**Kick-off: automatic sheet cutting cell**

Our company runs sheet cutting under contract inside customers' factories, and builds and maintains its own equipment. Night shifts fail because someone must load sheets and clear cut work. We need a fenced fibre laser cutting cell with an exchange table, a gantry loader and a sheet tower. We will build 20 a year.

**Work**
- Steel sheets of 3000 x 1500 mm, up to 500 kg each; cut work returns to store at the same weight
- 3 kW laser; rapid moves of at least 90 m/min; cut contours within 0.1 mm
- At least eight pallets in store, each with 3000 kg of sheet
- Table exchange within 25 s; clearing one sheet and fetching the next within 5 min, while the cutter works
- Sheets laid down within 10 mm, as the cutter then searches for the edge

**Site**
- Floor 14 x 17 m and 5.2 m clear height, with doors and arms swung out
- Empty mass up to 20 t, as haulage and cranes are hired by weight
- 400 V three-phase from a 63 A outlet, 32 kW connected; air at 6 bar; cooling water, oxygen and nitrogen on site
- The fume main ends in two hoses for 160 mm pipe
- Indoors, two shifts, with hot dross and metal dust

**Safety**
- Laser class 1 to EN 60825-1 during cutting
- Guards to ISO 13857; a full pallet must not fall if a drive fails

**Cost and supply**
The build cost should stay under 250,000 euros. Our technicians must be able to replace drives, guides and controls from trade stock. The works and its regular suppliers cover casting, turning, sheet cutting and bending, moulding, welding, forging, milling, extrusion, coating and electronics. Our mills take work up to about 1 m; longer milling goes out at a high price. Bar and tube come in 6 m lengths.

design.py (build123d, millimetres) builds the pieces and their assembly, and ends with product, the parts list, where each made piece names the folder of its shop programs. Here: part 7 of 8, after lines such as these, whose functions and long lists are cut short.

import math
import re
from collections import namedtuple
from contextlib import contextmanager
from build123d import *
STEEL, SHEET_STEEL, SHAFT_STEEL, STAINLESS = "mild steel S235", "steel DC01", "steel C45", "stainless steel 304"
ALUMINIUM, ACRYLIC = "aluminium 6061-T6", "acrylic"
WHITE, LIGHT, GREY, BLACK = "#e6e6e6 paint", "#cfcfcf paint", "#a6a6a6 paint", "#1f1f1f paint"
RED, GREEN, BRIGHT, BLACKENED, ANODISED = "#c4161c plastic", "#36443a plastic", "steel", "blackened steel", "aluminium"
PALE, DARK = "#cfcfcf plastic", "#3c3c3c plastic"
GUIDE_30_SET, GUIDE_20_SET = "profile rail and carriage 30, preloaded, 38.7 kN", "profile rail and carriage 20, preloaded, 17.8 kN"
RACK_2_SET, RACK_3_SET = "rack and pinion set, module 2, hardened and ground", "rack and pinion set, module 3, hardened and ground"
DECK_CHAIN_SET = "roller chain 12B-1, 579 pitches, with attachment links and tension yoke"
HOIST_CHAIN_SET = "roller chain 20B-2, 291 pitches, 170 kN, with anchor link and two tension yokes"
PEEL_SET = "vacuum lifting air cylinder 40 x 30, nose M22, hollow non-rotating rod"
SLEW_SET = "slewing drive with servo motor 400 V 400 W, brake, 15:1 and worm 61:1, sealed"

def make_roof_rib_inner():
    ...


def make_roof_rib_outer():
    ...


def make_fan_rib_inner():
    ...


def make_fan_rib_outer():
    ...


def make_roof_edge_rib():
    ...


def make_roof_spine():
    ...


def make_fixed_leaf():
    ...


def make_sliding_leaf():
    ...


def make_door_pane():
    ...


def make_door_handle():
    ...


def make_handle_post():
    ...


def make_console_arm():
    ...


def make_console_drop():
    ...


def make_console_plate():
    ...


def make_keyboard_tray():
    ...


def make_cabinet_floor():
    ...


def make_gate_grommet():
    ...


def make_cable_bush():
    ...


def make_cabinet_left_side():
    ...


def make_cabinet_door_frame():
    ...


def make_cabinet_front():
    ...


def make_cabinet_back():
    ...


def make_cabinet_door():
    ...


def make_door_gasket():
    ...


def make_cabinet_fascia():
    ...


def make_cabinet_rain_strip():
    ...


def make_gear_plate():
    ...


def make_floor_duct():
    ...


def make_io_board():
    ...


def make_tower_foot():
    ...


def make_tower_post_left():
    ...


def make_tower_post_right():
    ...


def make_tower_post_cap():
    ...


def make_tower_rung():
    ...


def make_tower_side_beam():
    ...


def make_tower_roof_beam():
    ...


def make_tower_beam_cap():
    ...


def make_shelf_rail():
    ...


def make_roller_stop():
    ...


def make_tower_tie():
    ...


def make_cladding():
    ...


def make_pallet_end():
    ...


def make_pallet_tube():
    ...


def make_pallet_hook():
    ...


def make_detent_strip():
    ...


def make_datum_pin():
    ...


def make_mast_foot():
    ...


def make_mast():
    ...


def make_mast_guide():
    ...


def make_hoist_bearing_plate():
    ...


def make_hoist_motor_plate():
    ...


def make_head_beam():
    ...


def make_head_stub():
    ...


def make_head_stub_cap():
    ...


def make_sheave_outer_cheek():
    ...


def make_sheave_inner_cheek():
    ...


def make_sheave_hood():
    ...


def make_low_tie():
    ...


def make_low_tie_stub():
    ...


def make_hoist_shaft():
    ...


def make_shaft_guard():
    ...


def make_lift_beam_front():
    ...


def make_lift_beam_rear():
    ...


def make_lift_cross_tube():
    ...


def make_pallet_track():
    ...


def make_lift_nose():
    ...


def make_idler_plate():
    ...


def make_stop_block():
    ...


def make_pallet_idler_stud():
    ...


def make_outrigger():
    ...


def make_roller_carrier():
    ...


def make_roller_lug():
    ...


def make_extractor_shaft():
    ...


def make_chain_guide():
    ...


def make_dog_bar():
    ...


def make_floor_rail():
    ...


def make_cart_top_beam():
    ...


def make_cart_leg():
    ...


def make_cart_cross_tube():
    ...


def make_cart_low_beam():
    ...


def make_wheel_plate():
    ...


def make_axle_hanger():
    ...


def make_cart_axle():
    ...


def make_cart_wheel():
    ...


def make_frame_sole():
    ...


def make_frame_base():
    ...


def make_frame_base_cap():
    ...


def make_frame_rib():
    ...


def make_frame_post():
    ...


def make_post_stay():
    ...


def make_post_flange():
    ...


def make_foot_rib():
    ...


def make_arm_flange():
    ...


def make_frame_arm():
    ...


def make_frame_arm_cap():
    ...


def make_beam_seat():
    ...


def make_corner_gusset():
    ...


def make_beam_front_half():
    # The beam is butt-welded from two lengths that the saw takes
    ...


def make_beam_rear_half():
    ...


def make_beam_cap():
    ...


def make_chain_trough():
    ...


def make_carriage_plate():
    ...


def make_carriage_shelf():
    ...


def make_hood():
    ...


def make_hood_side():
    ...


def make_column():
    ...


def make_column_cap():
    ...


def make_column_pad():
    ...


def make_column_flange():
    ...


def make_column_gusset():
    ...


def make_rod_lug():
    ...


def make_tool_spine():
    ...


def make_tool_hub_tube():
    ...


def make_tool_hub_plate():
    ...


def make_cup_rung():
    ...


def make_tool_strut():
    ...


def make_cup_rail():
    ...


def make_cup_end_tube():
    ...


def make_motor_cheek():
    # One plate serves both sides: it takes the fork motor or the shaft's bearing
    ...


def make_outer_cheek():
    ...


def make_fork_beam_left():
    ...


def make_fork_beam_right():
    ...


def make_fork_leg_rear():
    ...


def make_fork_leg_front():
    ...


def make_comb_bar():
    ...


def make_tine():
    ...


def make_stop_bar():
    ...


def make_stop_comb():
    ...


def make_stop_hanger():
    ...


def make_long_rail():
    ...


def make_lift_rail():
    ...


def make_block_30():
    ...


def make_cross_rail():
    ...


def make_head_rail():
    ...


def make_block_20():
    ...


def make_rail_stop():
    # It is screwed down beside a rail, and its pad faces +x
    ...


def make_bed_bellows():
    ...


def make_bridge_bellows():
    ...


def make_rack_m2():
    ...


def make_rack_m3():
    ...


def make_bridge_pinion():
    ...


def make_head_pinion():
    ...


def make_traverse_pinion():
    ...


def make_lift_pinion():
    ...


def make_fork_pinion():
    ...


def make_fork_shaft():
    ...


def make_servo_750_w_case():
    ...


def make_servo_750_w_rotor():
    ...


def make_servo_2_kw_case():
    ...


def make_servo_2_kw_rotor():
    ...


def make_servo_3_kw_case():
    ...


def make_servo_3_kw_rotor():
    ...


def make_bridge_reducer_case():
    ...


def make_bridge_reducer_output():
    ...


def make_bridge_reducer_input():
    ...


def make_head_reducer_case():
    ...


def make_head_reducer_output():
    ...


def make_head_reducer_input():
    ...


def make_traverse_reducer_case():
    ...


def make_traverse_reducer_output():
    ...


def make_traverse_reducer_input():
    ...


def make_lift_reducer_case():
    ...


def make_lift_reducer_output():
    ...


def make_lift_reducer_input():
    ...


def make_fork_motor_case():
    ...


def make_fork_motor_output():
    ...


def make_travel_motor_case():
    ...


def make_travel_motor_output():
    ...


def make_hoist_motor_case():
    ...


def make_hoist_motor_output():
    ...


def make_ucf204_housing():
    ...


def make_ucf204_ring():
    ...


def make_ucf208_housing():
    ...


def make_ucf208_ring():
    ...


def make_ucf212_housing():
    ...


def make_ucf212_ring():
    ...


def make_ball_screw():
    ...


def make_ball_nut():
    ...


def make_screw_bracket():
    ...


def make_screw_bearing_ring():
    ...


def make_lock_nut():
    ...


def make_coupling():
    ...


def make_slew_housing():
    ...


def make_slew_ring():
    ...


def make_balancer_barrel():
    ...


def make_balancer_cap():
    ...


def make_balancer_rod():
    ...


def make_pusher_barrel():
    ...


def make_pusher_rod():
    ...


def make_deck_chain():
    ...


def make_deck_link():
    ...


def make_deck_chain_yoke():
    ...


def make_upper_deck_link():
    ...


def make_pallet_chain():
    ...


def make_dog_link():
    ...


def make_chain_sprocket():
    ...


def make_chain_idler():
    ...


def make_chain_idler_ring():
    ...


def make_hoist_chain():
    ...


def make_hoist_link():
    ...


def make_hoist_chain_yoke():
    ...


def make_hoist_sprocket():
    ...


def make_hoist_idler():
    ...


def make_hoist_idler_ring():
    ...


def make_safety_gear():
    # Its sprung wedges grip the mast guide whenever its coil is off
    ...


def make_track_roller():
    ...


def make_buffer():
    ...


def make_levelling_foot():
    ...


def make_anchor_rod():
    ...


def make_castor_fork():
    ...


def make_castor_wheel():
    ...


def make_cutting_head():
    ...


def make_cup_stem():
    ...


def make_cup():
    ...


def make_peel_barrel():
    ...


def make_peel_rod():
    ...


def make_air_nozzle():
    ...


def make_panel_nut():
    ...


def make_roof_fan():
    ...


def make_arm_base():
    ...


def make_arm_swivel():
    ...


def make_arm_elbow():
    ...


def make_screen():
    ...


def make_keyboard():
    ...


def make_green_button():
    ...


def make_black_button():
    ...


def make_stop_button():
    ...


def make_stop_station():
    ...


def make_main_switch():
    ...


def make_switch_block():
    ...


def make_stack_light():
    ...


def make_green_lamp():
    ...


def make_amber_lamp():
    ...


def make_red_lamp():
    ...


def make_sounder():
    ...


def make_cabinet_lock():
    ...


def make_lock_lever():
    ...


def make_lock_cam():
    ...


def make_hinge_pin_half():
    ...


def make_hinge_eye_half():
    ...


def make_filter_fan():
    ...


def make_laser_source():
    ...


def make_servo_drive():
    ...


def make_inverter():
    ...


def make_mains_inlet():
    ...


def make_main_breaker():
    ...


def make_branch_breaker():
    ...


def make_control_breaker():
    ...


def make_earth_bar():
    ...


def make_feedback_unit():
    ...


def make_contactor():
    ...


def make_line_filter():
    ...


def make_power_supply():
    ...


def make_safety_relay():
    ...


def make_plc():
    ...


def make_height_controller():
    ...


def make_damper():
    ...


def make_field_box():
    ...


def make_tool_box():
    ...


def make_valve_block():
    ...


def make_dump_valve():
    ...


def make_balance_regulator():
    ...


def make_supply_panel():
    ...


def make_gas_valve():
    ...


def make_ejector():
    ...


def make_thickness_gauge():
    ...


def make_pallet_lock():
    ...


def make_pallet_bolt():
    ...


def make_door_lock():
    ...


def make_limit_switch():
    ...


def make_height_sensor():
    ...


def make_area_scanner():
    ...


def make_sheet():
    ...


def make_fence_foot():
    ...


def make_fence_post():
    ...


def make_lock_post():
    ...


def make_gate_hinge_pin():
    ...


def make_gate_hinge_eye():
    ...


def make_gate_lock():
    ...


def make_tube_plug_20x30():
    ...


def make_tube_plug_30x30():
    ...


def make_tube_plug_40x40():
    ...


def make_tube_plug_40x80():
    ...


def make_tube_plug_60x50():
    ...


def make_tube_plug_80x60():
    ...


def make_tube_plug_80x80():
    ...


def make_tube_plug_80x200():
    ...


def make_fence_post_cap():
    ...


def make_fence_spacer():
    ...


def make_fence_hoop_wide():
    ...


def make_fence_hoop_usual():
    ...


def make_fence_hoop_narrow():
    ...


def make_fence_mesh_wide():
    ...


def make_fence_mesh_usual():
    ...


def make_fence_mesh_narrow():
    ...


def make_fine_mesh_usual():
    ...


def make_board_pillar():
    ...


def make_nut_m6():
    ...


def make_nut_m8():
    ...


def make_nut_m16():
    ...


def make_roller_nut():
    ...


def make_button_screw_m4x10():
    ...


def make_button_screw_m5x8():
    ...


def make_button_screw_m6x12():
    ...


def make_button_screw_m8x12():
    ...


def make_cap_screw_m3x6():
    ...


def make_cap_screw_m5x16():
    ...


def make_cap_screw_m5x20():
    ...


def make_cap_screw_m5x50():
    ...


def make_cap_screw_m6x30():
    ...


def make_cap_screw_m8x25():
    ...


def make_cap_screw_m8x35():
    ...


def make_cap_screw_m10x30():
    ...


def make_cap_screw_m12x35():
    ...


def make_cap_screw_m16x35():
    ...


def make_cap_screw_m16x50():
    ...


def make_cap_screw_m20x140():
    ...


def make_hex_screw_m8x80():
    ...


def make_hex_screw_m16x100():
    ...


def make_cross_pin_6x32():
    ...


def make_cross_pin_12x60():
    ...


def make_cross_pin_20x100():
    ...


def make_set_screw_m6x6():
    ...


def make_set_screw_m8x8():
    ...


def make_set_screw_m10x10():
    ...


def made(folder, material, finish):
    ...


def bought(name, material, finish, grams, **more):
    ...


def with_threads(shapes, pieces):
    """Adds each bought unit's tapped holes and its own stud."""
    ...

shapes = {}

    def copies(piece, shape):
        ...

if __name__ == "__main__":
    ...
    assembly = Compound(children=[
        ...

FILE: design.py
        *copies("Roof rib inner", make_roof_rib_inner()),  # Roof rib inner
        *copies("Roof rib outer", make_roof_rib_outer()),  # Roof rib outer
        *copies("Fan rib inner", make_fan_rib_inner()),  # Fan rib inner
        *copies("Fan rib outer", make_fan_rib_outer()),  # Fan rib outer
        *copies("Roof edge rib", make_roof_edge_rib()),  # Roof edge rib
        *copies("Roof spine", make_roof_spine()),  # Roof spine
        *copies("Fixed leaf", make_fixed_leaf()),  # Fixed leaf
        *copies("Sliding leaf", make_sliding_leaf()),  # Sliding leaf
        *copies("Door pane", make_door_pane()),  # Door pane
        *copies("Door handle", make_door_handle()),  # Door handle
        *copies("Handle post", make_handle_post()),  # Handle post
        *copies("Console arm", make_console_arm()),  # Console arm
        *copies("Console drop", make_console_drop()),  # Console drop
        *copies("Console plate", make_console_plate()),  # Console plate
        *copies("Keyboard tray", make_keyboard_tray()),  # Keyboard tray
        *copies("Cabinet floor", make_cabinet_floor()),  # Cabinet floor
        *copies("Gate grommet", make_gate_grommet()),  # Gate grommet
        *copies("Cable bush", make_cable_bush()),  # Cable bush
        *copies("Cabinet left side", make_cabinet_left_side()),  # Cabinet left side
        *copies("Cabinet door frame", make_cabinet_door_frame()),  # Cabinet door frame
        *copies("Cabinet front", make_cabinet_front()),  # Cabinet front
        *copies("Cabinet back", make_cabinet_back()),  # Cabinet back
        *copies("Cabinet door", make_cabinet_door()),  # Cabinet door
        *copies("Door gasket", make_door_gasket()),  # Door gasket
        *copies("Cabinet fascia", make_cabinet_fascia()),  # Cabinet fascia
        *copies("Cabinet rain strip", make_cabinet_rain_strip()),  # Cabinet rain strip
        *copies("Gear plate", make_gear_plate()),  # Gear plate
        *copies("Floor duct", make_floor_duct()),  # Floor duct
        *copies("IO board", make_io_board()),  # IO board
        *copies("Tower foot", make_tower_foot()),  # Tower foot
        *copies("Tower post left", make_tower_post_left()),  # Tower post left
        *copies("Tower post right", make_tower_post_right()),  # Tower post right
        *copies("Tower post cap", make_tower_post_cap()),  # Tower post cap
        *copies("Tower rung", make_tower_rung()),  # Tower rung
        *copies("Tower side beam", make_tower_side_beam()),  # Tower side beam
        *copies("Tower roof beam", make_tower_roof_beam()),  # Tower roof beam
        *copies("Tower beam cap", make_tower_beam_cap()),  # Tower beam cap
        *copies("Shelf rail", make_shelf_rail()),  # Shelf rail
        *copies("Roller stop", make_roller_stop()),  # Roller stop
        *copies("Tower tie", make_tower_tie()),  # Tower tie
        *copies("Cladding", make_cladding()),  # Cladding
        *copies("Pallet end", make_pallet_end()),  # Pallet end
        *copies("Pallet tube", make_pallet_tube()),  # Pallet tube
        *copies("Pallet hook", make_pallet_hook()),  # Pallet hook
        *copies("Detent strip", make_detent_strip()),  # Detent strip
        *copies("Datum pin", make_datum_pin()),  # Datum pin
        *copies("Mast foot", make_mast_foot()),  # Mast foot
        *copies("Mast", make_mast()),  # Mast
        *copies("Mast guide", make_mast_guide()),  # Mast guide
        *copies("Hoist bearing plate", make_hoist_bearing_plate()),  # Hoist bearing plate
        *copies("Hoist motor plate", make_hoist_motor_plate()),  # Hoist motor plate
        *copies("Head beam", make_head_beam()),  # Head beam
        *copies("Head stub", make_head_stub()),  # Head stub
        *copies("Head stub cap", make_head_stub_cap()),  # Head stub cap
        *copies("Sheave outer cheek", make_sheave_outer_cheek()),  # Sheave outer cheek
        *copies("Sheave inner cheek", make_sheave_inner_cheek()),  # Sheave inner cheek
        *copies("Sheave hood", make_sheave_hood()),  # Sheave hood
        *copies("Low tie", make_low_tie()),  # Low tie
        *copies("Low tie stub", make_low_tie_stub()),  # Low tie stub
        *copies("Hoist shaft", make_hoist_shaft()),  # Hoist shaft
        *copies("Shaft guard", make_shaft_guard()),  # Shaft guard
        *copies("Lift beam front", make_lift_beam_front()),  # Lift beam front
        *copies("Lift beam rear", make_lift_beam_rear()),  # Lift beam rear
        *copies("Lift cross tube", make_lift_cross_tube()),  # Lift cross tube
        *copies("Pallet track", make_pallet_track()),  # Pallet track
        *copies("Lift nose", make_lift_nose()),  # Lift nose
        *copies("Idler plate", make_idler_plate()),  # Idler plate
        *copies("Stop block", make_stop_block()),  # Stop block
        *copies("Pallet idler stud", make_pallet_idler_stud()),  # Pallet idler stud
        *copies("Outrigger", make_outrigger()),  # Outrigger
        *copies("Roller carrier", make_roller_carrier()),  # Roller carrier
        *copies("Roller lug", make_roller_lug()),  # Roller lug
        *copies("Extractor shaft", make_extractor_shaft()),  # Extractor shaft
        *copies("Chain guide", make_chain_guide()),  # Chain guide
        *copies("Dog bar", make_dog_bar()),  # Dog bar
        *copies("Floor rail", make_floor_rail()),  # Floor rail
        *copies("Cart top beam", make_cart_top_beam()),  # Cart top beam
        *copies("Cart leg", make_cart_leg()),  # Cart leg
        *copies("Cart cross tube", make_cart_cross_tube()),  # Cart cross tube
        *copies("Cart low beam", make_cart_low_beam()),  # Cart low beam
        *copies("Wheel plate", make_wheel_plate()),  # Wheel plate
        *copies("Axle hanger", make_axle_hanger()),  # Axle hanger
        *copies("Cart axle", make_cart_axle()),  # Cart axle
        *copies("Cart wheel", make_cart_wheel()),  # Cart wheel
        *copies("Frame sole", make_frame_sole()),  # Frame sole
        *copies("Frame base", make_frame_base()),  # Frame base
        *copies("Frame base cap", make_frame_base_cap()),  # Frame base cap
        *copies("Frame rib", make_frame_rib()),  # Frame rib
        *copies("Frame post", make_frame_post()),  # Frame post
        *copies("Post stay", make_post_stay()),  # Post stay
        *copies("Post flange", make_post_flange()),  # Post flange
        *copies("Foot rib", make_foot_rib()),  # Foot rib
        *copies("Arm flange", make_arm_flange()),  # Arm flange
        *copies("Frame arm", make_frame_arm()),  # Frame arm
        *copies("Frame arm cap", make_frame_arm_cap()),  # Frame arm cap
        *copies("Beam seat", make_beam_seat()),  # Beam seat
        *copies("Corner gusset", make_corner_gusset()),  # Corner gusset
        *copies("Beam front half", make_beam_front_half()),  # Beam front half
        *copies("Beam rear half", make_beam_rear_half()),  # Beam rear half
        *copies("Beam cap", make_beam_cap()),  # Beam cap
        *copies("Chain trough", make_chain_trough()),  # Chain trough
        *copies("Carriage plate", make_carriage_plate()),  # Carriage plate
        *copies("Carriage shelf", make_carriage_shelf()),  # Carriage shelf
        *copies("Hood", make_hood()),  # Hood
        *copies("Hood side", make_hood_side()),  # Hood side
        *copies("Column", make_column()),  # Column
        *copies("Column cap", make_column_cap()),  # Column cap
        *copies("Column pad", make_column_pad()),  # Column pad
        *copies("Column flange", make_column_flange()),  # Column flange
        *copies("Column gusset", make_column_gusset()),  # Column gusset
        *copies("Rod lug", make_rod_lug()),  # Rod lug
        *copies("Tool spine", make_tool_spine()),  # Tool spine
        *copies("Tool hub tube", make_tool_hub_tube()),  # Tool hub tube
        *copies("Tool hub plate", make_tool_hub_plate()),  # Tool hub plate
        *copies("Cup rung", make_cup_rung()),  # Cup rung
        *copies("Tool strut", make_tool_strut()),  # Tool strut
        *copies("Cup rail", make_cup_rail()),  # Cup rail
        *copies("Cup end tube", make_cup_end_tube()),  # Cup end tube
        *copies("Motor cheek", make_motor_cheek()),  # Motor cheek
        *copies("Outer cheek", make_outer_cheek()),  # Outer cheek
        *copies("Fork beam left", make_fork_beam_left()),  # Fork beam left
        *copies("Fork beam right", make_fork_beam_right()),  # Fork beam right
        *copies("Fork leg rear", make_fork_leg_rear()),  # Fork leg rear
        *copies("Fork leg front", make_fork_leg_front()),  # Fork leg front
        *copies("Comb bar", make_comb_bar()),  # Comb bar
        *copies("Tine", make_tine()),  # Tine
        *copies("Stop bar", make_stop_bar()),  # Stop bar
        *copies("Stop comb", make_stop_comb()),  # Stop comb
        *copies("Stop hanger", make_stop_hanger()),  # Stop hanger
        *copies("Long rail", make_long_rail()),  # Long rail
        *copies("Lift rail", make_lift_rail()),  # Lift rail
        *copies("Block 30", make_block_30()),  # Block 30
        *copies("Cross rail", make_cross_rail()),  # Cross rail
        *copies("Head rail", make_head_rail()),  # Head rail
        *copies("Block 20", make_block_20()),  # Block 20
        *copies("Rail stop", make_rail_stop()),  # Rail stop
        *copies("Bed bellows", make_bed_bellows()),  # Bed bellows
        *copies("Bridge bellows", make_bridge_bellows()),  # Bridge bellows
        *copies("Rack m2", make_rack_m2()),  # Rack m2
        *copies("Rack m3", make_rack_m3()),  # Rack m3
        *copies("Bridge pinion", make_bridge_pinion()),  # Bridge pinion
        *copies("Head pinion", make_head_pinion()),  # Head pinion
        *copies("Traverse pinion", make_traverse_pinion()),  # Traverse pinion
        *copies("Lift pinion", make_lift_pinion()),  # Lift pinion
        *copies("Fork pinion", make_fork_pinion()),  # Fork pinion
        *copies("Fork shaft", make_fork_shaft()),  # Fork shaft
        *copies("Servo 750 W case", make_servo_750_w_case()),  # Servo 750 W case
        *copies("Servo 750 W rotor", make_servo_750_w_rotor()),  # Servo 750 W rotor
        *copies("Servo 2 kW case", make_servo_2_kw_case()),  # Servo 2 kW case
        *copies("Servo 2 kW rotor", make_servo_2_kw_rotor()),  # Servo 2 kW rotor
        *copies("Servo 3 kW case", make_servo_3_kw_case()),  # Servo 3 kW case
        *copies("Servo 3 kW rotor", make_servo_3_kw_rotor()),  # Servo 3 kW rotor
        *copies("Bridge reducer case", make_bridge_reducer_case()),  # Bridge reducer case
        *copies("Bridge reducer output", make_bridge_reducer_output()),  # Bridge reducer output
        *copies("Bridge reducer input", make_bridge_reducer_input()),  # Bridge reducer input
        *copies("Head reducer case", make_head_reducer_case()),  # Head reducer case
        *copies("Head reducer output", make_head_reducer_output()),  # Head reducer output
        *copies("Head reducer input", make_head_reducer_input()),  # Head reducer input
        *copies("Traverse reducer case", make_traverse_reducer_case()),  # Traverse reducer case
        *copies("Traverse reducer output", make_traverse_reducer_output()),  # Traverse reducer output
        *copies("Traverse reducer input", make_traverse_reducer_input()),  # Traverse reducer input
        *copies("Lift reducer case", make_lift_reducer_case()),  # Lift reducer case
        *copies("Lift reducer output", make_lift_reducer_output()),  # Lift reducer output
        *copies("Lift reducer input", make_lift_reducer_input()),  # Lift reducer input
        *copies("Fork motor case", make_fork_motor_case()),  # Fork motor case
        *copies("Fork motor output", make_fork_motor_output()),  # Fork motor output
        *copies("Travel motor case", make_travel_motor_case()),  # Travel motor case
        *copies("Travel motor output", make_travel_motor_output()),  # Travel motor output
        *copies("Hoist motor case", make_hoist_motor_case()),  # Hoist motor case
        *copies("Hoist motor output", make_hoist_motor_output()),  # Hoist motor output
        *copies("UCF204 housing", make_ucf204_housing()),  # UCF204 housing
        *copies("UCF204 ring", make_ucf204_ring()),  # UCF204 ring
        *copies("UCF208 housing", make_ucf208_housing()),  # UCF208 housing
        *copies("UCF208 ring", make_ucf208_ring()),  # UCF208 ring
        *copies("UCF212 housing", make_ucf212_housing()),  # UCF212 housing
        *copies("UCF212 ring", make_ucf212_ring()),  # UCF212 ring
        *copies("Ball screw", make_ball_screw()),  # Ball screw
        *copies("Ball nut", make_ball_nut()),  # Ball nut
        *copies("Screw bracket", make_screw_bracket()),  # Screw bracket
        *copies("Screw bearing ring", make_screw_bearing_ring()),  # Screw bearing ring
        *copies("Lock nut", make_lock_nut()),  # Lock nut
        *copies("Coupling", make_coupling()),  # Coupling
        *copies("Slew housing", make_slew_housing()),  # Slew housing
        *copies("Slew ring", make_slew_ring()),  # Slew ring
        *copies("Balancer barrel", make_balancer_barrel()),  # Balancer barrel
        *copies("Balancer cap", make_balancer_cap()),  # Balancer cap
        *copies("Balancer rod", make_balancer_rod()),  # Balancer rod
        *copies("Pusher barrel", make_pusher_barrel()),  # Pusher barrel
        *copies("Pusher rod", make_pusher_rod()),  # Pusher rod
        *copies("Deck chain", make_deck_chain()),  # Deck chain
        *copies("Deck link", make_deck_link()),  # Deck link
        *copies("Deck chain yoke", make_deck_chain_yoke()),  # Deck chain yoke
        *copies("Upper deck link", make_upper_deck_link()),  # Upper deck link
        *copies("Pallet chain", make_pallet_chain()),  # Pallet chain
        *copies("Dog link", make_dog_link()),  # Dog link
        *copies("Chain sprocket", make_chain_sprocket()),  # Chain sprocket
        *copies("Chain idler", make_chain_idler()),  # Chain idler
        *copies("Chain idler ring", make_chain_idler_ring()),  # Chain idler ring
        *copies("Hoist chain", make_hoist_chain()),  # Hoist chain
        *copies("Hoist link", make_hoist_link()),  # Hoist link
        *copies("Hoist chain yoke", make_hoist_chain_yoke()),  # Hoist chain yoke
        *copies("Hoist sprocket", make_hoist_sprocket()),  # Hoist sprocket
        *copies("Hoist idler", make_hoist_idler()),  # Hoist idler
        *copies("Hoist idler ring", make_hoist_idler_ring()),  # Hoist idler ring
        *copies("Safety gear", make_safety_gear()),  # Safety gear
        *copies("Track roller", make_track_roller()),  # Track roller
        *copies("Buffer", make_buffer()),  # Buffer
        *copies("Levelling foot", make_levelling_foot()),  # Levelling foot
        *copies("Anchor rod", make_anchor_rod()),  # Anchor rod
        *copies("Castor fork", make_castor_fork()),  # Castor fork
        *copies("Castor wheel", make_castor_wheel()),  # Castor wheel
        *copies("Cutting head", make_cutting_head()),  # Cutting head
        *copies("Cup stem", make_cup_stem()),  # Cup stem
        *copies("Cup", make_cup()),  # Cup
        *copies("Peel barrel", make_peel_barrel()),  # Peel barrel
        *copies("Peel rod", make_peel_rod()),  # Peel rod
        *copies("Air nozzle", make_air_nozzle()),  # Air nozzle
        *copies("Panel nut", make_panel_nut()),  # Panel nut
        *copies("Roof fan", make_roof_fan()),  # Roof fan
        *copies("Arm base", make_arm_base()),  # Arm base
        *copies("Arm swivel", make_arm_swivel()),  # Arm swivel
        *copies("Arm elbow", make_arm_elbow()),  # Arm elbow
        *copies("Screen", make_screen()),  # Screen
        *copies("Keyboard", make_keyboard()),  # Keyboard
        *copies("Green button", make_green_button()),  # Green button
        *copies("Black button", make_black_button()),  # Black button
        *copies("Stop button", make_stop_button()),  # Stop button
        *copies("Stop station", make_stop_station()),  # Stop station
        *copies("Main switch", make_main_switch()),  # Main switch
        *copies("Switch block", make_switch_block()),  # Switch block
        *copies("Stack light", make_stack_light()),  # Stack light
        *copies("Green lamp", make_green_lamp()),  # Green lamp
        *copies("Amber lamp", make_amber_lamp()),  # Amber lamp
        *copies("Red lamp", make_red_lamp()),  # Red lamp
        *copies("Sounder", make_sounder()),  # Sounder
        *copies("Cabinet lock", make_cabinet_lock()),  # Cabinet lock
        *copies("Lock lever", make_lock_lever()),  # Lock lever
        *copies("Lock cam", make_lock_cam()),  # Lock cam
        *copies("Hinge pin half", make_hinge_pin_half()),  # Hinge pin half
        *copies("Hinge eye half", make_hinge_eye_half()),  # Hinge eye half
        *copies("Filter fan", make_filter_fan()),  # Filter fan
        *copies("Laser source", make_laser_source()),  # Laser source
        *copies("Servo drive", make_servo_drive()),  # Servo drive
        *copies("Inverter", make_inverter()),  # Inverter
        *copies("Mains inlet", make_mains_inlet()),  # Mains inlet
        *copies("Main breaker", make_main_breaker()),  # Main breaker
        *copies("Branch breaker", make_branch_breaker()),  # Branch breaker
        *copies("Control breaker", make_control_breaker()),  # Control breaker
        *copies("Earth bar", make_earth_bar()),  # Earth bar
        *copies("Feedback unit", make_feedback_unit()),  # Feedback unit
        *copies("Contactor", make_contactor()),  # Contactor
        *copies("Line filter", make_line_filter()),  # Line filter
        *copies("Power supply", make_power_supply()),  # Power supply
        *copies("Safety relay", make_safety_relay()),  # Safety relay
        *copies("PLC", make_plc()),  # PLC
        *copies("Height controller", make_height_controller()),  # Height controller
        *copies("Damper", make_damper()),  # Damper
        *copies("Field box", make_field_box()),  # Field box
        *copies("Tool box", make_tool_box()),  # Tool box
        *copies("Valve block", make_valve_block()),  # Valve block
        *copies("Dump valve", make_dump_valve()),  # Dump valve
        *copies("Balance regulator", make_balance_regulator()),  # Balance regulator
        *copies("Supply panel", make_supply_panel()),  # Supply panel
        *copies("Gas valve", make_gas_valve()),  # Gas valve
        *copies("Ejector", make_ejector()),  # Ejector
        *copies("Thickness gauge", make_thickness_gauge()),  # Thickness gauge
        *copies("Pallet lock", make_pallet_lock()),  # Pallet lock
        *copies("Pallet bolt", make_pallet_bolt()),  # Pallet bolt
        *copies("Door lock", make_door_lock()),  # Door lock
        *copies("Limit switch", make_limit_switch()),  # Limit switch
        *copies("Height sensor", make_height_sensor()),  # Height sensor
        *copies("Area scanner", make_area_scanner()),  # Area scanner
        *copies("Sheet", make_sheet()),  # Sheet
        *copies("Fence foot", make_fence_foot()),  # Fence foot
        *copies("Fence post", make_fence_post()),  # Fence post
        *copies("Lock post", make_lock_post()),  # Lock post
        *copies("Gate hinge pin", make_gate_hinge_pin()),  # Gate hinge pin
        *copies("Gate hinge eye", make_gate_hinge_eye()),  # Gate hinge eye
        *copies("Gate lock", make_gate_lock()),  # Gate lock
        *copies("Tube plug 20x30", make_tube_plug_20x30()),  # Tube plug 20x30
        *copies("Tube plug 30x30", make_tube_plug_30x30()),  # Tube plug 30x30
        *copies("Tube plug 40x40", make_tube_plug_40x40()),  # Tube plug 40x40
        *copies("Tube plug 40x80", make_tube_plug_40x80()),  # Tube plug 40x80
        *copies("Tube plug 60x50", make_tube_plug_60x50()),  # Tube plug 60x50
        *copies("Tube plug 80x60", make_tube_plug_80x60()),  # Tube plug 80x60
        *copies("Tube plug 80x80", make_tube_plug_80x80()),  # Tube plug 80x80
        *copies("Tube plug 80x200", make_tube_plug_80x200()),  # Tube plug 80x200
        *copies("Fence post cap", make_fence_post_cap()),  # Fence post cap
        *copies("Fence spacer", make_fence_spacer()),  # Fence spacer
        *copies("Fence hoop wide", make_fence_hoop_wide()),  # Fence hoop wide
        *copies("Fence hoop usual", make_fence_hoop_usual()),  # Fence hoop usual
        *copies("Fence hoop narrow", make_fence_hoop_narrow()),  # Fence hoop narrow
        *copies("Fence mesh wide", make_fence_mesh_wide()),  # Fence mesh wide
        *copies("Fence mesh usual", make_fence_mesh_usual()),  # Fence mesh usual
        *copies("Fence mesh narrow", make_fence_mesh_narrow()),  # Fence mesh narrow
        *copies("Fine mesh usual", make_fine_mesh_usual()),  # Fine mesh usual
        *copies("Board pillar", make_board_pillar()),  # Board pillar
        *copies("Nut M6", make_nut_m6()),  # Nut M6
        *copies("Nut M8", make_nut_m8()),  # Nut M8
        *copies("Nut M16", make_nut_m16()),  # Nut M16
        *copies("Roller nut", make_roller_nut()),  # Roller nut
        *copies("Button screw M4x10", make_button_screw_m4x10()),  # Button screw M4x10
        *copies("Button screw M5x8", make_button_screw_m5x8()),  # Button screw M5x8
        *copies("Button screw M6x12", make_button_screw_m6x12()),  # Button screw M6x12
        *copies("Button screw M8x12", make_button_screw_m8x12()),  # Button screw M8x12
        *copies("Cap screw M3x6", make_cap_screw_m3x6()),  # Cap screw M3x6
        *copies("Cap screw M5x16", make_cap_screw_m5x16()),  # Cap screw M5x16
        *copies("Cap screw M5x20", make_cap_screw_m5x20()),  # Cap screw M5x20
        *copies("Cap screw M5x50", make_cap_screw_m5x50()),  # Cap screw M5x50
        *copies("Cap screw M6x30", make_cap_screw_m6x30()),  # Cap screw M6x30
        *copies("Cap screw M8x25", make_cap_screw_m8x25()),  # Cap screw M8x25
        *copies("Cap screw M8x35", make_cap_screw_m8x35()),  # Cap screw M8x35
        *copies("Cap screw M10x30", make_cap_screw_m10x30()),  # Cap screw M10x30
        *copies("Cap screw M12x35", make_cap_screw_m12x35()),  # Cap screw M12x35
        *copies("Cap screw M16x35", make_cap_screw_m16x35()),  # Cap screw M16x35
        *copies("Cap screw M16x50", make_cap_screw_m16x50()),  # Cap screw M16x50
        *copies("Cap screw M20x140", make_cap_screw_m20x140()),  # Cap screw M20x140
        *copies("Hex screw M8x80", make_hex_screw_m8x80()),  # Hex screw M8x80
        *copies("Hex screw M16x100", make_hex_screw_m16x100()),  # Hex screw M16x100
        *copies("Cross pin 6x32", make_cross_pin_6x32()),  # Cross pin 6x32
        *copies("Cross pin 12x60", make_cross_pin_12x60()),  # Cross pin 12x60
        *copies("Cross pin 20x100", make_cross_pin_20x100()),  # Cross pin 20x100
        *copies("Set screw M6x6", make_set_screw_m6x6()),  # Set screw M6x6
        *copies("Set screw M8x8", make_set_screw_m8x8()),  # Set screw M8x8
        *copies("Set screw M10x10", make_set_screw_m10x10()),  # Set screw M10x10
    ])

    product = {
        "name": "Fibre laser cutting cell with gantry loader and sheet tower",
        "yearly": 20,
        "pieces": with_threads(shapes, {
            "Bed sole": made("bed_sole", STEEL, BLACK),
            "Bed top": made("bed_top", STEEL, BLACK),
            "Bed inner wall": made("bed_inner_wall", STEEL, BLACK),
            "Bed outer wall": made("bed_outer_wall", STEEL, BLACK),
            "Bed rib": made("bed_rib", STEEL, BLACK),
            "Bed end plate": made("bed_end_plate", STEEL, BLACK),
            "Bed cross member": made("bed_cross_member", STEEL, BLACK),
            "Fume spigot": made("fume_spigot", STEEL, BLACK),
            "Scrap tray": made("scrap_tray", SHEET_STEEL, BLACK),
            "Scrap tray end": made("scrap_tray_end", SHEET_STEEL, BLACK),
            "Track block": made("track_block", STEEL, BLACK),
            "Deck track": made("deck_track", STEEL, BLACK),
            "Deck stop post": made("deck_stop_post", STEEL, BLACK),
            "Buffer post": made("buffer_post", STEEL, LIGHT),
            "Table beam": made("table_beam", STEEL, LIGHT),
            "Table end beam": made("table_end_beam", STEEL, LIGHT),
            "Table end plate": made("table_end_plate", STEEL, LIGHT),
            "Flange pad": made("flange_pad", STEEL, LIGHT),
            "Table cap": made("table_cap", STEEL, LIGHT),
            "Table cross tube": made("table_cross_tube", STEEL, LIGHT),
            "Table leg": made("table_leg", STEEL, LIGHT),
            "Table leg plate": made("table_leg_plate", STEEL, LIGHT),
            "Table trim": made("table_trim", ACRYLIC, RED),
            "Deck side": made("deck_side", STEEL, BLACK),
            "Deck cross tube": made("deck_cross_tube", STEEL, BLACK),
            "Deck leg": made("deck_leg", STEEL, BLACK),
            "Index lug": made("index_lug", STEEL, BLACK),
            "Slat holder": made("slat_holder", STEEL, BLACK),
            "Slat": made("slat", STEEL, BLACK),
            "Deck idler stud": made("deck_idler_stud", STEEL, BLACK),
            "Deck drive shaft": made("deck_drive_shaft", SHAFT_STEEL, BRIGHT),
            "Saddle left": made("saddle_left", ALUMINIUM, ANODISED),
            "Saddle right": made("saddle_right", ALUMINIUM, ANODISED),
            "Bridge web": made("bridge_web", ALUMINIUM, ANODISED),
            "Bridge wall": made("bridge_wall", ALUMINIUM, ANODISED),
            "Bridge rib": made("bridge_rib", ALUMINIUM, ANODISED),
            "Bridge end rib": made("bridge_end_rib", ALUMINIUM, ANODISED),
            "Bellows bar": made("bellows_bar", ALUMINIUM, ANODISED),
            "Head top plate": made("head_top_plate", ALUMINIUM, ANODISED),
            "Head front plate": made("head_front_plate", ALUMINIUM, ANODISED),
            "Slide riser": made("slide_riser", ALUMINIUM, ANODISED),
            "Head slide": made("head_slide", ALUMINIUM, ANODISED),
            "Nut bracket": made("nut_bracket", ALUMINIUM, ANODISED),
            "Head cover": made("head_cover", SHEET_STEEL, WHITE),
            "Head cover side": made("head_cover_side", SHEET_STEEL, WHITE),
            "Chain arm": made("chain_arm", ALUMINIUM, ANODISED),
            "House rail": made("house_rail", STEEL, WHITE),
            "House post": made("house_post", STEEL, WHITE),
            "House cross tube": made("house_cross_tube", STEEL, WHITE),
            "House front tube": made("house_front_tube", STEEL, WHITE),
            "House leg": made("house_leg", STEEL, WHITE),
            "Castor plate": made("castor_plate", STEEL, WHITE),
            "Door beam": made("door_beam", STEEL, WHITE),
            "Nose cheek": made("nose_cheek", SHEET_STEEL, WHITE),
            "Nose roof left": made("nose_roof_left", SHEET_STEEL, WHITE),
            "Nose roof right": made("nose_roof_right", SHEET_STEEL, WHITE),
            "Arm pad": made("arm_pad", STEEL, WHITE),
            "Arm foot": made("arm_foot", STEEL, WHITE),
            "Front skin left": made("front_skin_left", SHEET_STEEL, WHITE),
            "Front skin middle": made("front_skin_middle", SHEET_STEEL, WHITE),
            "Service cover": made("service_cover", SHEET_STEEL, GREY),
            "Front skin right": made("front_skin_right", SHEET_STEEL, WHITE),
            "Side panel": made("side_panel", SHEET_STEEL, WHITE),
            "Window panel": made("window_panel", SHEET_STEEL, WHITE),
            "Side pane": bought("laser safety window 1206 x 385 x 3, drilled, OD 6+ at 1030 to 1100 nm, certified to EN 60825-4", ACRYLIC, GREEN, 1660),
            "Trim strip": made("trim_strip", ACRYLIC, RED),
            "Trim bow": made("trim_bow", ACRYLIC, RED),
            "Cover bead left": made("cover_bead_left", STEEL, "#c4161c paint"),
            "Cover bead right": made("cover_bead_right", STEEL, GREY),
            "Rear side panel": made("rear_side_panel", SHEET_STEEL, WHITE),
            "Rear middle panel": made("rear_middle_panel", SHEET_STEEL, WHITE),
            "Shutter": made("shutter", SHEET_STEEL, WHITE),
            "Shutter guide": bought("grooved slide rail 50 x 25 x 1030, black PE 1000", "polyethylene", "black plastic", 1150),
            "Roof sheet": made("roof_sheet", SHEET_STEEL, WHITE),
            "Fan sheet": made("fan_sheet", SHEET_STEEL, WHITE),
            "Roof rib inner": made("roof_rib_inner", STEEL, LIGHT),
            "Roof rib outer": made("roof_rib_outer", STEEL, LIGHT),
            "Fan rib inner": made("fan_rib_inner", STEEL, LIGHT),
            "Fan rib outer": made("fan_rib_outer", STEEL, LIGHT),
            "Roof edge rib": made("roof_edge_rib", STEEL, LIGHT),
            "Roof spine": made("roof_spine", STEEL, LIGHT),
            "Fixed leaf": made("fixed_leaf", SHEET_STEEL, BLACK),
            "Sliding leaf": made("sliding_leaf", SHEET_STEEL, BLACK),
            "Door pane": bought("laser safety window 760 x 405 x 3, drilled, OD 6+ at 1030 to 1100 nm, certified to EN 60825-4", ACRYLIC, GREEN, 1100),
            "Door handle": made("door_handle", STAINLESS, "stainless steel"),
            "Handle post": made("handle_post", STAINLESS, "stainless steel"),
            "Console arm": made("console_arm", STEEL, WHITE),
            "Console drop": made("console_drop", STEEL, WHITE),
            "Console plate": made("console_plate", STEEL, WHITE),
            "Keyboard tray": made("keyboard_tray", SHEET_STEEL, WHITE),
            "Cabinet floor": made("cabinet_floor", STEEL, WHITE),
            "Gate grommet": bought("cable entry grommet 240 x 60", "EPDM rubber", "black rubber", 25),
            "Cable bush": bought("cable bush 18 x 15 x 74", "EPDM rubber", "black rubber", 6),
            "Cabinet left side": made("cabinet_left_side", SHEET_STEEL, WHITE),
            "Cabinet door frame": made("cabinet_door_frame", SHEET_STEEL, WHITE),
            "Cabinet front": made("cabinet_front", SHEET_STEEL, WHITE),
            "Cabinet back": made("cabinet_back", SHEET_STEEL, WHITE),
            "Cabinet door": made("cabinet_door", SHEET_STEEL, LIGHT),
            "Door gasket": bought("self-adhesive foam gasket 15 x 18", "foam", "black rubber", 120),
            "Cabinet fascia": made("cabinet_fascia", ACRYLIC, RED),
            "Cabinet rain strip": made("cabinet_rain_strip", ACRYLIC, "black plastic"),
            "Gear plate": made("gear_plate", SHEET_STEEL, WHITE),
            "Floor duct": made("floor_duct", SHEET_STEEL, GREY),
            "IO board": made("io_board", "FR4", "green plastic"),
            "Tower foot": made("tower_foot", STEEL, LIGHT),
            "Tower post left": made("tower_post_left", STEEL, LIGHT),
            "Tower post right": made("tower_post_right", STEEL, LIGHT),
            "Tower post cap": made("tower_post_cap", STEEL, LIGHT),
            "Tower rung": made("tower_rung", STEEL, LIGHT),
            "Tower side beam": made("tower_side_beam", STEEL, LIGHT),
            "Tower roof beam": made("tower_roof_beam", STEEL, LIGHT),
            "Tower beam cap": made("tower_beam_cap", STEEL, LIGHT),
            "Shelf rail": made("shelf_rail", STEEL, LIGHT),
            "Roller stop": made("roller_stop", STEEL, LIGHT),
            "Tower tie": made("tower_tie", STEEL, LIGHT),
            "Cladding": made("cladding", SHEET_STEEL, LIGHT),
            "Pallet end": made("pallet_end", STEEL, BLACK),
            "Pallet tube": made("pallet_tube", STEEL, BLACK),
            "Pallet hook": made("pallet_hook", STEEL, BLACK),
            "Detent strip": made("detent_strip", SHEET_STEEL, BRIGHT),
            "Datum pin": made("datum_pin", STEEL, BLACK),
            "Mast foot": made("mast_foot", STEEL, LIGHT),
            "Mast": made("mast", STEEL, LIGHT),
            "Mast guide": made("mast_guide", SHAFT_STEEL, LIGHT),
            "Hoist bearing plate": made("hoist_bearing_plate", STEEL, LIGHT),
            "Hoist motor plate": made("hoist_motor_plate", STEEL, LIGHT),
            "Head beam": made("head_beam", STEEL, LIGHT),
            "Head stub": made("head_stub", STEEL, LIGHT),
            "Head stub cap": made("head_stub_cap", STEEL, LIGHT),
            "Sheave outer cheek": made("sheave_outer_cheek", STEEL, LIGHT),
            "Sheave inner cheek": made("sheave_inner_cheek", STEEL, LIGHT),
            "Sheave hood": made("sheave_hood", STEEL, LIGHT),
            "Low tie": made("low_tie", STEEL, LIGHT),
            "Low tie stub": made("low_tie_stub", STEEL, LIGHT),
            "Hoist shaft": made("hoist_shaft", SHAFT_STEEL, BRIGHT),
            "Shaft guard": made("shaft_guard", SHEET_STEEL, GREY),
            "Lift beam front": made("lift_beam_front", STEEL, LIGHT),
            "Lift beam rear": made("lift_beam_rear", STEEL, LIGHT),
            "Lift cross tube": made("lift_cross_tube", STEEL, LIGHT),
            "Pallet track": made("pallet_track", STEEL, LIGHT),
            "Lift nose": made("lift_nose", STEEL, LIGHT),
            "Idler plate": made("idler_plate", STEEL, LIGHT),
            "Stop block": made("stop_block", STEEL, LIGHT),
            "Pallet idler stud": made("pallet_idler_stud", STEEL, LIGHT),
            "Outrigger": made("outrigger", STEEL, LIGHT),
            "Roller carrier": made("roller_carrier", STEEL, LIGHT),
            "Roller lug": made("roller_lug", STEEL, LIGHT),
            "Extractor shaft": made("extractor_shaft", SHAFT_STEEL, BRIGHT),
            "Chain guide": made("chain_guide", STEEL, LIGHT),
            "Dog bar": made("dog_bar", STEEL, BRIGHT),
            "Floor rail": made("floor_rail", STEEL, GREY),
            "Cart top beam": made("cart_top_beam", STEEL, LIGHT),
            "Cart leg": made("cart_leg", STEEL, LIGHT),
            "Cart cross tube": made("cart_cross_tube", STEEL, LIGHT),
            "Cart low beam": made("cart_low_beam", STEEL, LIGHT),
            "Wheel plate": made("wheel_plate", STEEL, LIGHT),
            "Axle hanger": made("axle_hanger", STEEL, LIGHT),
            "Cart axle": made("cart_axle", SHAFT_STEEL, BRIGHT),
            "Cart wheel": made("cart_wheel", SHAFT_STEEL, BLACKENED),
            "Frame sole": made("frame_sole", STEEL, LIGHT),
            "Frame base": made("frame_base", STEEL, LIGHT),
            "Frame base cap": made("frame_base_cap", STEEL, LIGHT),
            "Frame rib": made("frame_rib", STEEL, LIGHT),
            "Frame post": made("frame_post", STEEL, LIGHT),
            "Post stay": made("post_stay", STEEL, LIGHT),
            "Post flange": made("post_flange", STEEL, LIGHT),
            "Foot rib": made("foot_rib", STEEL, LIGHT),
            "Arm flange": made("arm_flange", STEEL, LIGHT),
            "Frame arm": made("frame_arm", STEEL, LIGHT),
            "Frame arm cap": made("frame_arm_cap", STEEL, LIGHT),
            "Beam seat": made("beam_seat", STEEL, LIGHT),
            "Corner gusset": made("corner_gusset", STEEL, LIGHT),
            "Beam front half": made("beam_front_half", STEEL, LIGHT),
            "Beam rear half": made("beam_rear_half", STEEL, LIGHT),
            "Beam cap": made("beam_cap", STEEL, LIGHT),
            "Chain trough": made("chain_trough", SHEET_STEEL, LIGHT),
            "Carriage plate": made("carriage_plate", STEEL, LIGHT),
            "Carriage shelf": made("carriage_shelf", STEEL, LIGHT),
            "Hood": made("hood", SHEET_STEEL, LIGHT),
            "Hood side": made("hood_side", SHEET_STEEL, LIGHT),
            "Column": made("column", STEEL, LIGHT),
            "Column cap": made("column_cap", STEEL, LIGHT),
            "Column pad": made("column_pad", STEEL, LIGHT),
            "Column flange": made("column_flange", STEEL, LIGHT),
            "Column gusset": made("column_gusset", STEEL, LIGHT),
            "Rod lug": made("rod_lug", STEEL, LIGHT),
            "Tool spine": made("tool_spine", STEEL, LIGHT),
            "Tool hub tube": made("tool_hub_tube", STEEL, LIGHT),
            "Tool hub plate": made("tool_hub_plate", STEEL, LIGHT),
            "Cup rung": made("cup_rung", STEEL, LIGHT),
            "Tool strut": made("tool_strut", STEEL, LIGHT),
            "Cup rail": made("cup_rail", STEEL, LIGHT),
            "Cup end tube": made("cup_end_tube", STEEL, LIGHT),
            "Motor cheek": made("motor_cheek", STEEL, LIGHT),
            "Outer cheek": made("outer_cheek", STEEL, LIGHT),
            "Fork beam left": made("fork_beam_left", STEEL, LIGHT),
            "Fork beam right": made("fork_beam_right", STEEL, LIGHT),

            "Fork leg rear": made("fork_leg_rear", STEEL, LIGHT),
            "Fork leg front": made("fork_leg_front", STEEL, LIGHT),
            "Comb bar": made("comb_bar", STEEL, LIGHT),
            "Tine": made("tine", STEEL, "#3c3c3c paint"),
            "Stop bar": made("stop_bar", STEEL, LIGHT),
            "Stop comb": made("stop_comb", STEEL, LIGHT),
            "Stop hanger": made("stop_hanger", STEEL, LIGHT),
            "Long rail": bought(GUIDE_30_SET, "bearing steel", "ground steel", 16600),
            "Lift rail": bought(GUIDE_30_SET, "bearing steel", "ground steel", 7150),
            "Block 30": bought(GUIDE_30_SET, "bearing steel", "blackened steel", 880),
            "Cross rail": bought(GUIDE_20_SET, "bearing steel", "ground steel", 4200),
            "Head rail": bought(GUIDE_20_SET, "bearing steel", "ground steel", 1150),
            "Block 20": bought(GUIDE_20_SET, "bearing steel", "blackened steel", 300),
            "Rail stop": bought("screw-on end stop 20 x 25 x 80, two M6, with a polyurethane pad 20 long", "aluminium", "black plastic", 85),
            "Bed bellows": bought("pleated way cover of spark-proof coated fabric, L form 146 x 68, 260 shut, 3600 drawn out", "fabric", "black fabric", 1500),
            "Bridge bellows": bought("pleated way cover of spark-proof coated fabric, L form 294 x 64, 140 shut, 1880 drawn out", "fabric", "black fabric", 1200),
            "Rack m2": bought(RACK_2_SET, SHAFT_STEEL, "ground steel", 4100),
            "Rack m3": bought(RACK_3_SET, SHAFT_STEEL, "ground steel", 7100),
            "Bridge pinion": bought(RACK_2_SET, SHAFT_STEEL, "ground steel", 380),
            "Head pinion": bought(RACK_2_SET, SHAFT_STEEL, "ground steel", 270),
            "Traverse pinion": bought(RACK_3_SET, SHAFT_STEEL, "ground steel", 740),
            "Lift pinion": bought(RACK_3_SET, SHAFT_STEEL, "ground steel", 880),
            "Fork pinion": bought(RACK_2_SET, SHAFT_STEEL, "ground steel", 260),
            "Fork shaft": made("fork_shaft", SHAFT_STEEL, BRIGHT),
            "Servo 750 W case": bought("AC servo motor 400 V 750 W, 2.39 N m, to 4500 rpm, 80 flange, brake, absolute encoder", "aluminium", BLACK, 3100),
            "Servo 750 W rotor": bought("AC servo motor 400 V 750 W, 2.39 N m, to 4500 rpm, 80 flange, brake, absolute encoder", "steel", BRIGHT, 700),
            "Servo 2 kW case": bought("AC servo motor 400 V 2 kW, 9.55 N m, to 3000 rpm, 130 flange, absolute encoder", "aluminium", BLACK, 8000),
            "Servo 2 kW rotor": bought("AC servo motor 400 V 2 kW, 9.55 N m, to 3000 rpm, 130 flange, absolute encoder", "steel", BRIGHT, 2500),
            "Servo 3 kW case": bought("AC servo motor 400 V 3 kW, 14.3 N m, 130 flange, brake, absolute encoder", "aluminium", BLACK, 12000),
            "Servo 3 kW rotor": bought("AC servo motor 400 V 3 kW, 14.3 N m, 130 flange, brake, absolute encoder", "steel", BRIGHT, 3800),
            "Bridge reducer case": bought("planetary reducer size 115, 5:1, sealed, with clamp hub", "steel", BRIGHT, 5200),
            "Bridge reducer output": bought("planetary reducer size 115, 5:1, sealed, with clamp hub", "steel", BRIGHT, 2000),
            "Bridge reducer input": bought("planetary reducer size 115, 5:1, sealed, with clamp hub", "steel", BRIGHT, 600),
            "Head reducer case": bought("planetary reducer size 90, 5:1, sealed, with clamp hub", "steel", BRIGHT, 2500),
            "Head reducer output": bought("planetary reducer size 90, 5:1, sealed, with clamp hub", "steel", BRIGHT, 950),
            "Head reducer input": bought("planetary reducer size 90, 5:1, sealed, with clamp hub", "steel", BRIGHT, 250),
            "Traverse reducer case": bought("planetary reducer size 115, 20:1, sealed, with clamp hub", "steel", BRIGHT, 6300),
            "Traverse reducer output": bought("planetary reducer size 115, 20:1, sealed, with clamp hub", "steel", BRIGHT, 2000),
            "Traverse reducer input": bought("planetary reducer size 115, 20:1, sealed, with clamp hub", "steel", BRIGHT, 700),
            "Lift reducer case": bought("planetary reducer size 142, 50:1, sealed, with clamp hub", "steel", BRIGHT, 12500),
            "Lift reducer output": bought("planetary reducer size 142, 50:1, sealed, with clamp hub", "steel", BRIGHT, 3500),
            "Lift reducer input": bought("planetary reducer size 142, 50:1, sealed, with clamp hub", "steel", BRIGHT, 1500),
            "Fork motor case": bought("bevel gear motor 400 V 750 W, 30:1 from 2850 rpm, 60 N m, brake, absolute encoder, hollow shaft 20 with shrink-disc clamp", "cast iron", GREY, 11000),
            "Fork motor output": bought("bevel gear motor 400 V 750 W, 30:1 from 2850 rpm, 60 N m, brake, absolute encoder, hollow shaft 20 with shrink-disc clamp", "steel", BRIGHT, 1500),
            "Travel motor case": bought("bevel gear motor 400 V 3 kW, 22:1, 400 N m, brake, absolute encoder, hollow shaft 40 with shrink-disc clamp", "cast iron", GREY, 49000),
            "Travel motor output": bought("bevel gear motor 400 V 3 kW, 22:1, 400 N m, brake, absolute encoder, hollow shaft 40 with shrink-disc clamp", "steel", BRIGHT, 6000),
            "Hoist motor case": bought("bevel gear motor 400 V 7.5 kW, 50:1 from 1000 rpm, 3400 N m, brake, absolute encoder, hollow shaft 60 with shrink-disc clamp", "cast iron", GREY, 185000),
            "Hoist motor output": bought("bevel gear motor 400 V 7.5 kW, 50:1 from 1000 rpm, 3400 N m, brake, absolute encoder, hollow shaft 60 with shrink-disc clamp", "steel", BRIGHT, 25000),
            "UCF204 housing": bought("flanged bearing unit UCF204", "cast iron", GREY, 520),
            "UCF204 ring": bought("flanged bearing unit UCF204", "bearing steel", BRIGHT, 80),
            "UCF208 housing": bought("flanged bearing unit UCF208", "cast iron", GREY, 1550),
            "UCF208 ring": bought("flanged bearing unit UCF208", "bearing steel", BRIGHT, 350),
            "UCF212 housing": bought("flanged bearing unit UCF212", "cast iron", GREY, 3400),
            "UCF212 ring": bought("flanged bearing unit UCF212", "bearing steel", BRIGHT, 900),
            "Ball screw": bought("rolled ball screw with flange nut, 16 mm, lead 10, one journal", "bearing steel", "bright steel", 770),
            "Ball nut": bought("rolled ball screw with flange nut, 16 mm, lead 10, one journal", "bearing steel", "grey steel", 241),
            "Screw bracket": bought("motor bracket with fixed bearing unit 12, 80 flange", "cast iron", "blackened steel", 1500),
            "Screw bearing ring": bought("motor bracket with fixed bearing unit 12, 80 flange", "bearing steel", "bright steel", 60),
            "Lock nut": bought("bearing lock nut M12 x 1 with locking insert", "steel", "blackened steel", 10),
            "Coupling": bought("bellows coupling with clamp hubs 10 / 19", "aluminium", "aluminium", 150),
            "Slew housing": bought(SLEW_SET, "cast iron", LIGHT, 26000),
            "Slew ring": bought(SLEW_SET, "bearing steel", "blackened steel", 14000),
            "Balancer barrel": bought("air cylinder 100 x 1160, foot mounts, pulls 4400 N at 6 bar", "aluminium", LIGHT, 14000),
            "Balancer cap": bought("air cylinder 100 x 1160, foot mounts, pulls 4400 N at 6 bar", "aluminium", BLACK, 800),
            "Balancer rod": bought("air cylinder 100 x 1160, foot mounts, pulls 4400 N at 6 bar", SHAFT_STEEL, "chrome", 5200),
            "Pusher barrel": bought("air cylinder 40 x 510, magnetic piston, 754 N at 6 bar", "aluminium", LIGHT, 2300),
            "Pusher rod": bought("air cylinder 40 x 510, magnetic piston, 754 N at 6 bar", SHAFT_STEEL, "chrome", 1100),
            "Deck chain": bought(DECK_CHAIN_SET, "steel", "blackened steel", 12900),
            "Deck link": bought(DECK_CHAIN_SET, "steel", "blackened steel", 3150),
            "Deck chain yoke": bought(DECK_CHAIN_SET, "steel", "blackened steel", 210),
            "Upper deck link": bought(DECK_CHAIN_SET, "steel", "blackened steel", 710),
            "Pallet chain": bought("roller chain 12B-1, 209 pitches, with attachment link", "steel", "blackened steel", 4600),
            "Dog link": bought("roller chain 12B-1, 209 pitches, with attachment link", "steel", "blackened steel", 300),
            "Chain sprocket": bought("sprocket 12B-1, 17 teeth, bore 40", SHAFT_STEEL, "steel", 1300),
            "Chain idler": bought("idler sprocket 12B-1, 17 teeth, on a sealed ball bearing", SHAFT_STEEL, "steel", 1100),
            "Chain idler ring": bought("idler sprocket 12B-1, 17 teeth, on a sealed ball bearing", "bearing steel", "steel", 80),
            "Hoist chain": bought(HOIST_CHAIN_SET, "steel", "steel", 67000),
            "Hoist link": bought(HOIST_CHAIN_SET, "steel", "steel", 6200),
            "Hoist chain yoke": bought(HOIST_CHAIN_SET, "steel", "steel", 1200),
            "Hoist sprocket": bought("sprocket 20B-2, 15 teeth, bore 60", SHAFT_STEEL, "steel", 8200),
            "Hoist idler": bought("idler sprocket 20B-2, 15 teeth, on sealed roller bearings", SHAFT_STEEL, "steel", 7800),
            "Hoist idler ring": bought("idler sprocket 20B-2, 15 teeth, on sealed roller bearings", "bearing steel", "steel", 1200),
            "Safety gear": bought("safety gear for a 40 mm guide, 30 kN, spring applied, held off by a 24 V coil", "steel", BLACK, 7000),
            "Track roller": bought("stud track roller KR52, sealed needle bearing", "bearing steel", "steel", 460),
            "Buffer": bought("polyurethane buffer 50 x 40, stud M10", "rubber", "#d98a1c rubber", 130),
            "Levelling foot": bought("machine levelling foot M20, base 160, 3000 kg, anchored", "cast iron", BLACK, 3200),
            "Anchor rod": bought("foundation bolt M16, grouted 170 deep, 25 kN", "steel", "zinc steel", 205),
            "Castor fork": bought("heavy-duty swivel castor with brake, top plate 77 x 67, 75 x 32 cast nylon, 300 kg", "zinc steel", "zinc steel", 450),
            "Castor wheel": bought("heavy-duty swivel castor with brake, top plate 77 x 67, 75 x 32 cast nylon, 300 kg", "PA6", "black plastic", 150),
            "Cutting head": bought("autofocus fibre laser cutting head, aperture 35, with nozzle, ceramic ring and height sensor", "aluminium", "#30343a paint", 5500),
            "Cup stem": bought("sprung stem M22, stroke 25, with nitrile vacuum suction cup 125, G1/4 port", "brass", "zinc steel", 300),
            "Cup": bought("sprung stem M22, stroke 25, with nitrile vacuum suction cup 125, G1/4 port", "rubber NBR", "black rubber", 120),
            "Peel barrel": bought(PEEL_SET, "aluminium", LIGHT, 330),
            "Peel rod": bought(PEEL_SET, SHAFT_STEEL, "chrome", 400),
            "Air nozzle": bought("flat air blast nozzle 47 on a cranked stem M22", "aluminium", "aluminium", 250),
            "Panel nut": bought("thin nut M22 x 1.5", "brass", "zinc steel", 14),
            "Roof fan": bought("axial roof fan 300, 400 V 90 W, with guard, with light trap", "steel", LIGHT, 4200),
            "Arm base": bought("support arm top joint 70, friction swivel", "aluminium", GREY, 900),
            "Arm swivel": bought("support arm top joint 70, friction swivel", "aluminium", GREY, 1100),
            "Arm elbow": bought("support arm elbow 70, 90 degrees", "aluminium", GREY, 1300),
            "Screen": bought("panel PC 27 inch, 24 V 60 W, VESA 100", "ABS", "#555555 plastic", 6500),
            "Keyboard": bought("industrial keyboard, USB", "ABS", "#2a2a2a plastic", 900),
            "Green button": bought("push button 22 mm, green, lit, 24 V", "PA6", "#19c63a plastic", 45),
            "Black button": bought("push button 22 mm, black, 24 V", "PA6", "black plastic", 45),
            "Stop button": bought("emergency stop mushroom button 24 V, two break contacts, M22", "PA6", "red plastic", 70),
            "Stop station": bought("emergency stop station 24 V, mushroom button, two break contacts, IP65", "PC", "#e0c020 plastic", 260),
            "Main switch": bought("main switch 3-pole 400 V 100 A, lockable, with clamp-on contact block", "PA6", "#8c1010 plastic", 70),
            "Switch block": bought("main switch 3-pole 400 V 100 A, lockable, with clamp-on contact block", "PA6", "black plastic", 280),
            "Stack light": bought("stack light 24 V, red, amber, green, with sounder", "PC", "#dddddd plastic", 350),
            "Green lamp": bought("stack light 24 V, red, amber, green, with sounder", "PC", "#17b52a plastic", 70),
            "Amber lamp": bought("stack light 24 V, red, amber, green, with sounder", "PC", "#e6ac18 plastic", 70),
            "Red lamp": bought("stack light 24 V, red, amber, green, with sounder", "PC", "#c41418 plastic", 70),
            "Sounder": bought("stack light 24 V, red, amber, green, with sounder", "PC", "#555555 plastic", 90),
            "Cabinet lock": bought("cabinet swing handle with cam lock", "zinc", "black plastic", 150),
            "Lock lever": bought("cabinet swing handle with cam lock", "zinc", "black plastic", 110),
            "Lock cam": bought("cabinet swing handle with cam lock", "steel", "zinc steel", 180),
            "Hinge pin half": bought("weld-on hinge 100", STEEL, GREY, 70),
            "Hinge eye half": bought("weld-on hinge 100", STEEL, GREY, 55),
            "Filter fan": bought("filter fan 24 V 5 W with grille", "ABS", "#8a8a8a plastic", 450),
            "Laser source": bought("fibre laser source 3 kW, 400 V, water cooled", "steel", BLACK, 60000),
            "Servo drive": bought("servo amplifier 400 V 12 A, 36 A peak, EtherCAT, safe torque off, braking resistor and dynamic brake", "ABS", "#2c2c30 plastic", 2400),
            "Inverter": bought("frequency inverter 400 V 18 A, EtherCAT, brake output, safe torque off", "ABS", "#3a3d44 plastic", 3500),
            "Mains inlet": bought("CEE mains inlet plug 400 V 63 A, five poles", "PA6", "grey plastic", 700),
            "Main breaker": bought("circuit breaker 3-pole 400 V 63 A", "PA6", "white plastic", 400),
            "Branch breaker": bought("circuit breaker 3-pole 400 V 25 A, curve C", "PA6", "white plastic", 400),
            "Control breaker": bought("circuit breaker 3-pole 400 V 6 A", "PA6", "white plastic", 400),
            "Earth bar": bought("protective earth terminal bar, 8 ways", "brass", "brass", 250),
            "Feedback unit": bought("braking feedback unit 400 V 16 A, for the common DC link", "ABS", "#3a3d44 plastic", 3800),
            "Contactor": bought("contactor 3-pole 400 V 65 A, coil 24 V", "PA6", "grey plastic", 900),
            "Line filter": bought("line filter 400 V 80 A", "steel", "zinc steel", 2600),
            "Power supply": bought("power supply 24 V 20 A, enclosed", "aluminium", "aluminium", 1400),
            "Safety relay": bought("safety relay 24 V, programmable, two channels, with delayed outputs, speed monitor and safe bus", "PA6", "yellow plastic", 300),
            "PLC": bought("PLC and motion controller 24 V, EtherCAT", "ABS", "grey plastic", 900),
            "Height controller": bought("capacitive height controller 24 V", "ABS", "#2c2c30 plastic", 600),
            "Damper": bought("fume damper 300 x 140 with 24 V flap motor", "steel", "zinc steel", 2800),
            "Field box": bought("field I/O and terminal box 24 V, EtherCAT, with safe inputs and outputs, IP67", "PC", "grey plastic", 1200),
            "Tool box": bought("field I/O module 24 V, EtherCAT, with safe inputs and outputs, IP67", "PC", "grey plastic", 250),
            "Valve block": bought("air manifold with 4 bar regulator and three 5/2 solenoid valves 24 V", "aluminium", "aluminium", 400),
            "Dump valve": bought("monitored safety exhaust valve 24 V, two channels, G1/4, with three ports ahead of it", "aluminium", "aluminium", 450),
            "Balance regulator": bought("precision pressure regulator G1/2, relieves 1500 l/min, with inlet check valve", "aluminium", "aluminium", 500),
            "Supply panel": bought("supply panel: couplings for water, two gases and air, with filter and relieving regulator", "steel", GREY, 5200),
            "Gas valve": bought("cutting gas valve block, oxygen and nitrogen, 24 V", "brass", "brass", 900),
            "Ejector": bought("vacuum ejector with solenoid valve 24 V, check valve, filter and switch", "aluminium", "#3c3c3c plastic", 700),
            "Thickness gauge": bought("sheet thickness probe 42, 24 V, on a sprung stem M22, stroke 25", "aluminium", "#3c3c3c plastic", 600),
            "Pallet lock": bought("solenoid locking bolt 20, 24 V, stroke 30, locked by its spring", "steel", BLACK, 1500),
            "Pallet bolt": bought("solenoid locking bolt 20, 24 V, stroke 30, locked by its spring", "bearing steel", "ground steel", 250),
            "Door lock": bought("magnetic guard lock 24 V, 500 N, with coded safety switch, two channels", "aluminium", "#3c3c3c plastic", 400),
            "Limit switch": bought("photoelectric limit switch 24 V, range set from 5 to 80", "PA6", "#3c3c3c plastic", 90),
            "Height sensor": bought("laser distance sensor 24 V", "ABS", "#3c3c3c plastic", 150),
            "Area scanner": bought("safety laser scanner 24 V, field 9 m, switched zones", "aluminium", "#e0c020 paint", 1150),
            "Sheet": bought("steel sheet 3000 x 1500 x 3, hot rolled", STEEL, "#232323 paint", 106000, prop=True),
            "Fence foot": made("fence_foot", STEEL, LIGHT),
            "Fence post": made("fence_post", STEEL, LIGHT),
            "Lock post": made("lock_post", STEEL, LIGHT),
            "Gate hinge pin": bought("weld-on flag hinge 16 x 100, lift-off", STEEL, LIGHT, 130),
            "Gate hinge eye": bought("weld-on flag hinge 16 x 100, lift-off", STEEL, LIGHT, 95),
            "Gate lock": bought("magnetic guard lock 24 V, 1000 N, two channels, with escape release, padlock hasp and reset button", "aluminium", GREY, 1400),
            "Tube plug 20x30": bought("ribbed tube plug 20 x 30", "polyethylene", DARK, 2),
            "Tube plug 30x30": bought("ribbed tube plug 30 x 30", "polyethylene", PALE, 3),
            "Tube plug 40x40": bought("ribbed tube plug 40 x 40", "polyethylene", PALE, 4),
            "Tube plug 40x80": bought("ribbed tube plug 40 x 80", "polyethylene", PALE, 8),
            "Tube plug 60x50": bought("ribbed tube plug 60 x 50", "polyethylene", PALE, 7),
            "Tube plug 80x60": bought("ribbed tube plug 80 x 60", "polyethylene", PALE, 11),
            "Tube plug 80x80": bought("ribbed tube plug 80 x 80", "polyethylene", PALE, 15),
            "Tube plug 80x200": bought("ribbed tube plug 80 x 200", "polyethylene", PALE, 36),
            "Fence post cap": made("fence_post_cap", STEEL, LIGHT),
            "Fence spacer": made("fence_spacer", STEEL, LIGHT),
            "Fence hoop wide": made("fence_hoop_wide", STEEL, LIGHT),
            "Fence hoop usual": made("fence_hoop_usual", STEEL, LIGHT),
            "Fence hoop narrow": made("fence_hoop_narrow", STEEL, LIGHT),
            "Fence mesh wide": bought("welded wire mesh 50 x 50 x 2, 1650 x 1400", STEEL, WHITE, 2300),
            "Fence mesh usual": bought("welded wire mesh 50 x 50 x 2, 1370 x 1400", STEEL, WHITE, 1900),
            "Fence mesh narrow": bought("welded wire mesh 50 x 50 x 2, 980 x 1400", STEEL, WHITE, 1400),
            "Fine mesh usual": bought("welded wire mesh 20 x 100 x 2, 1370 x 1400", STEEL, WHITE, 2900),
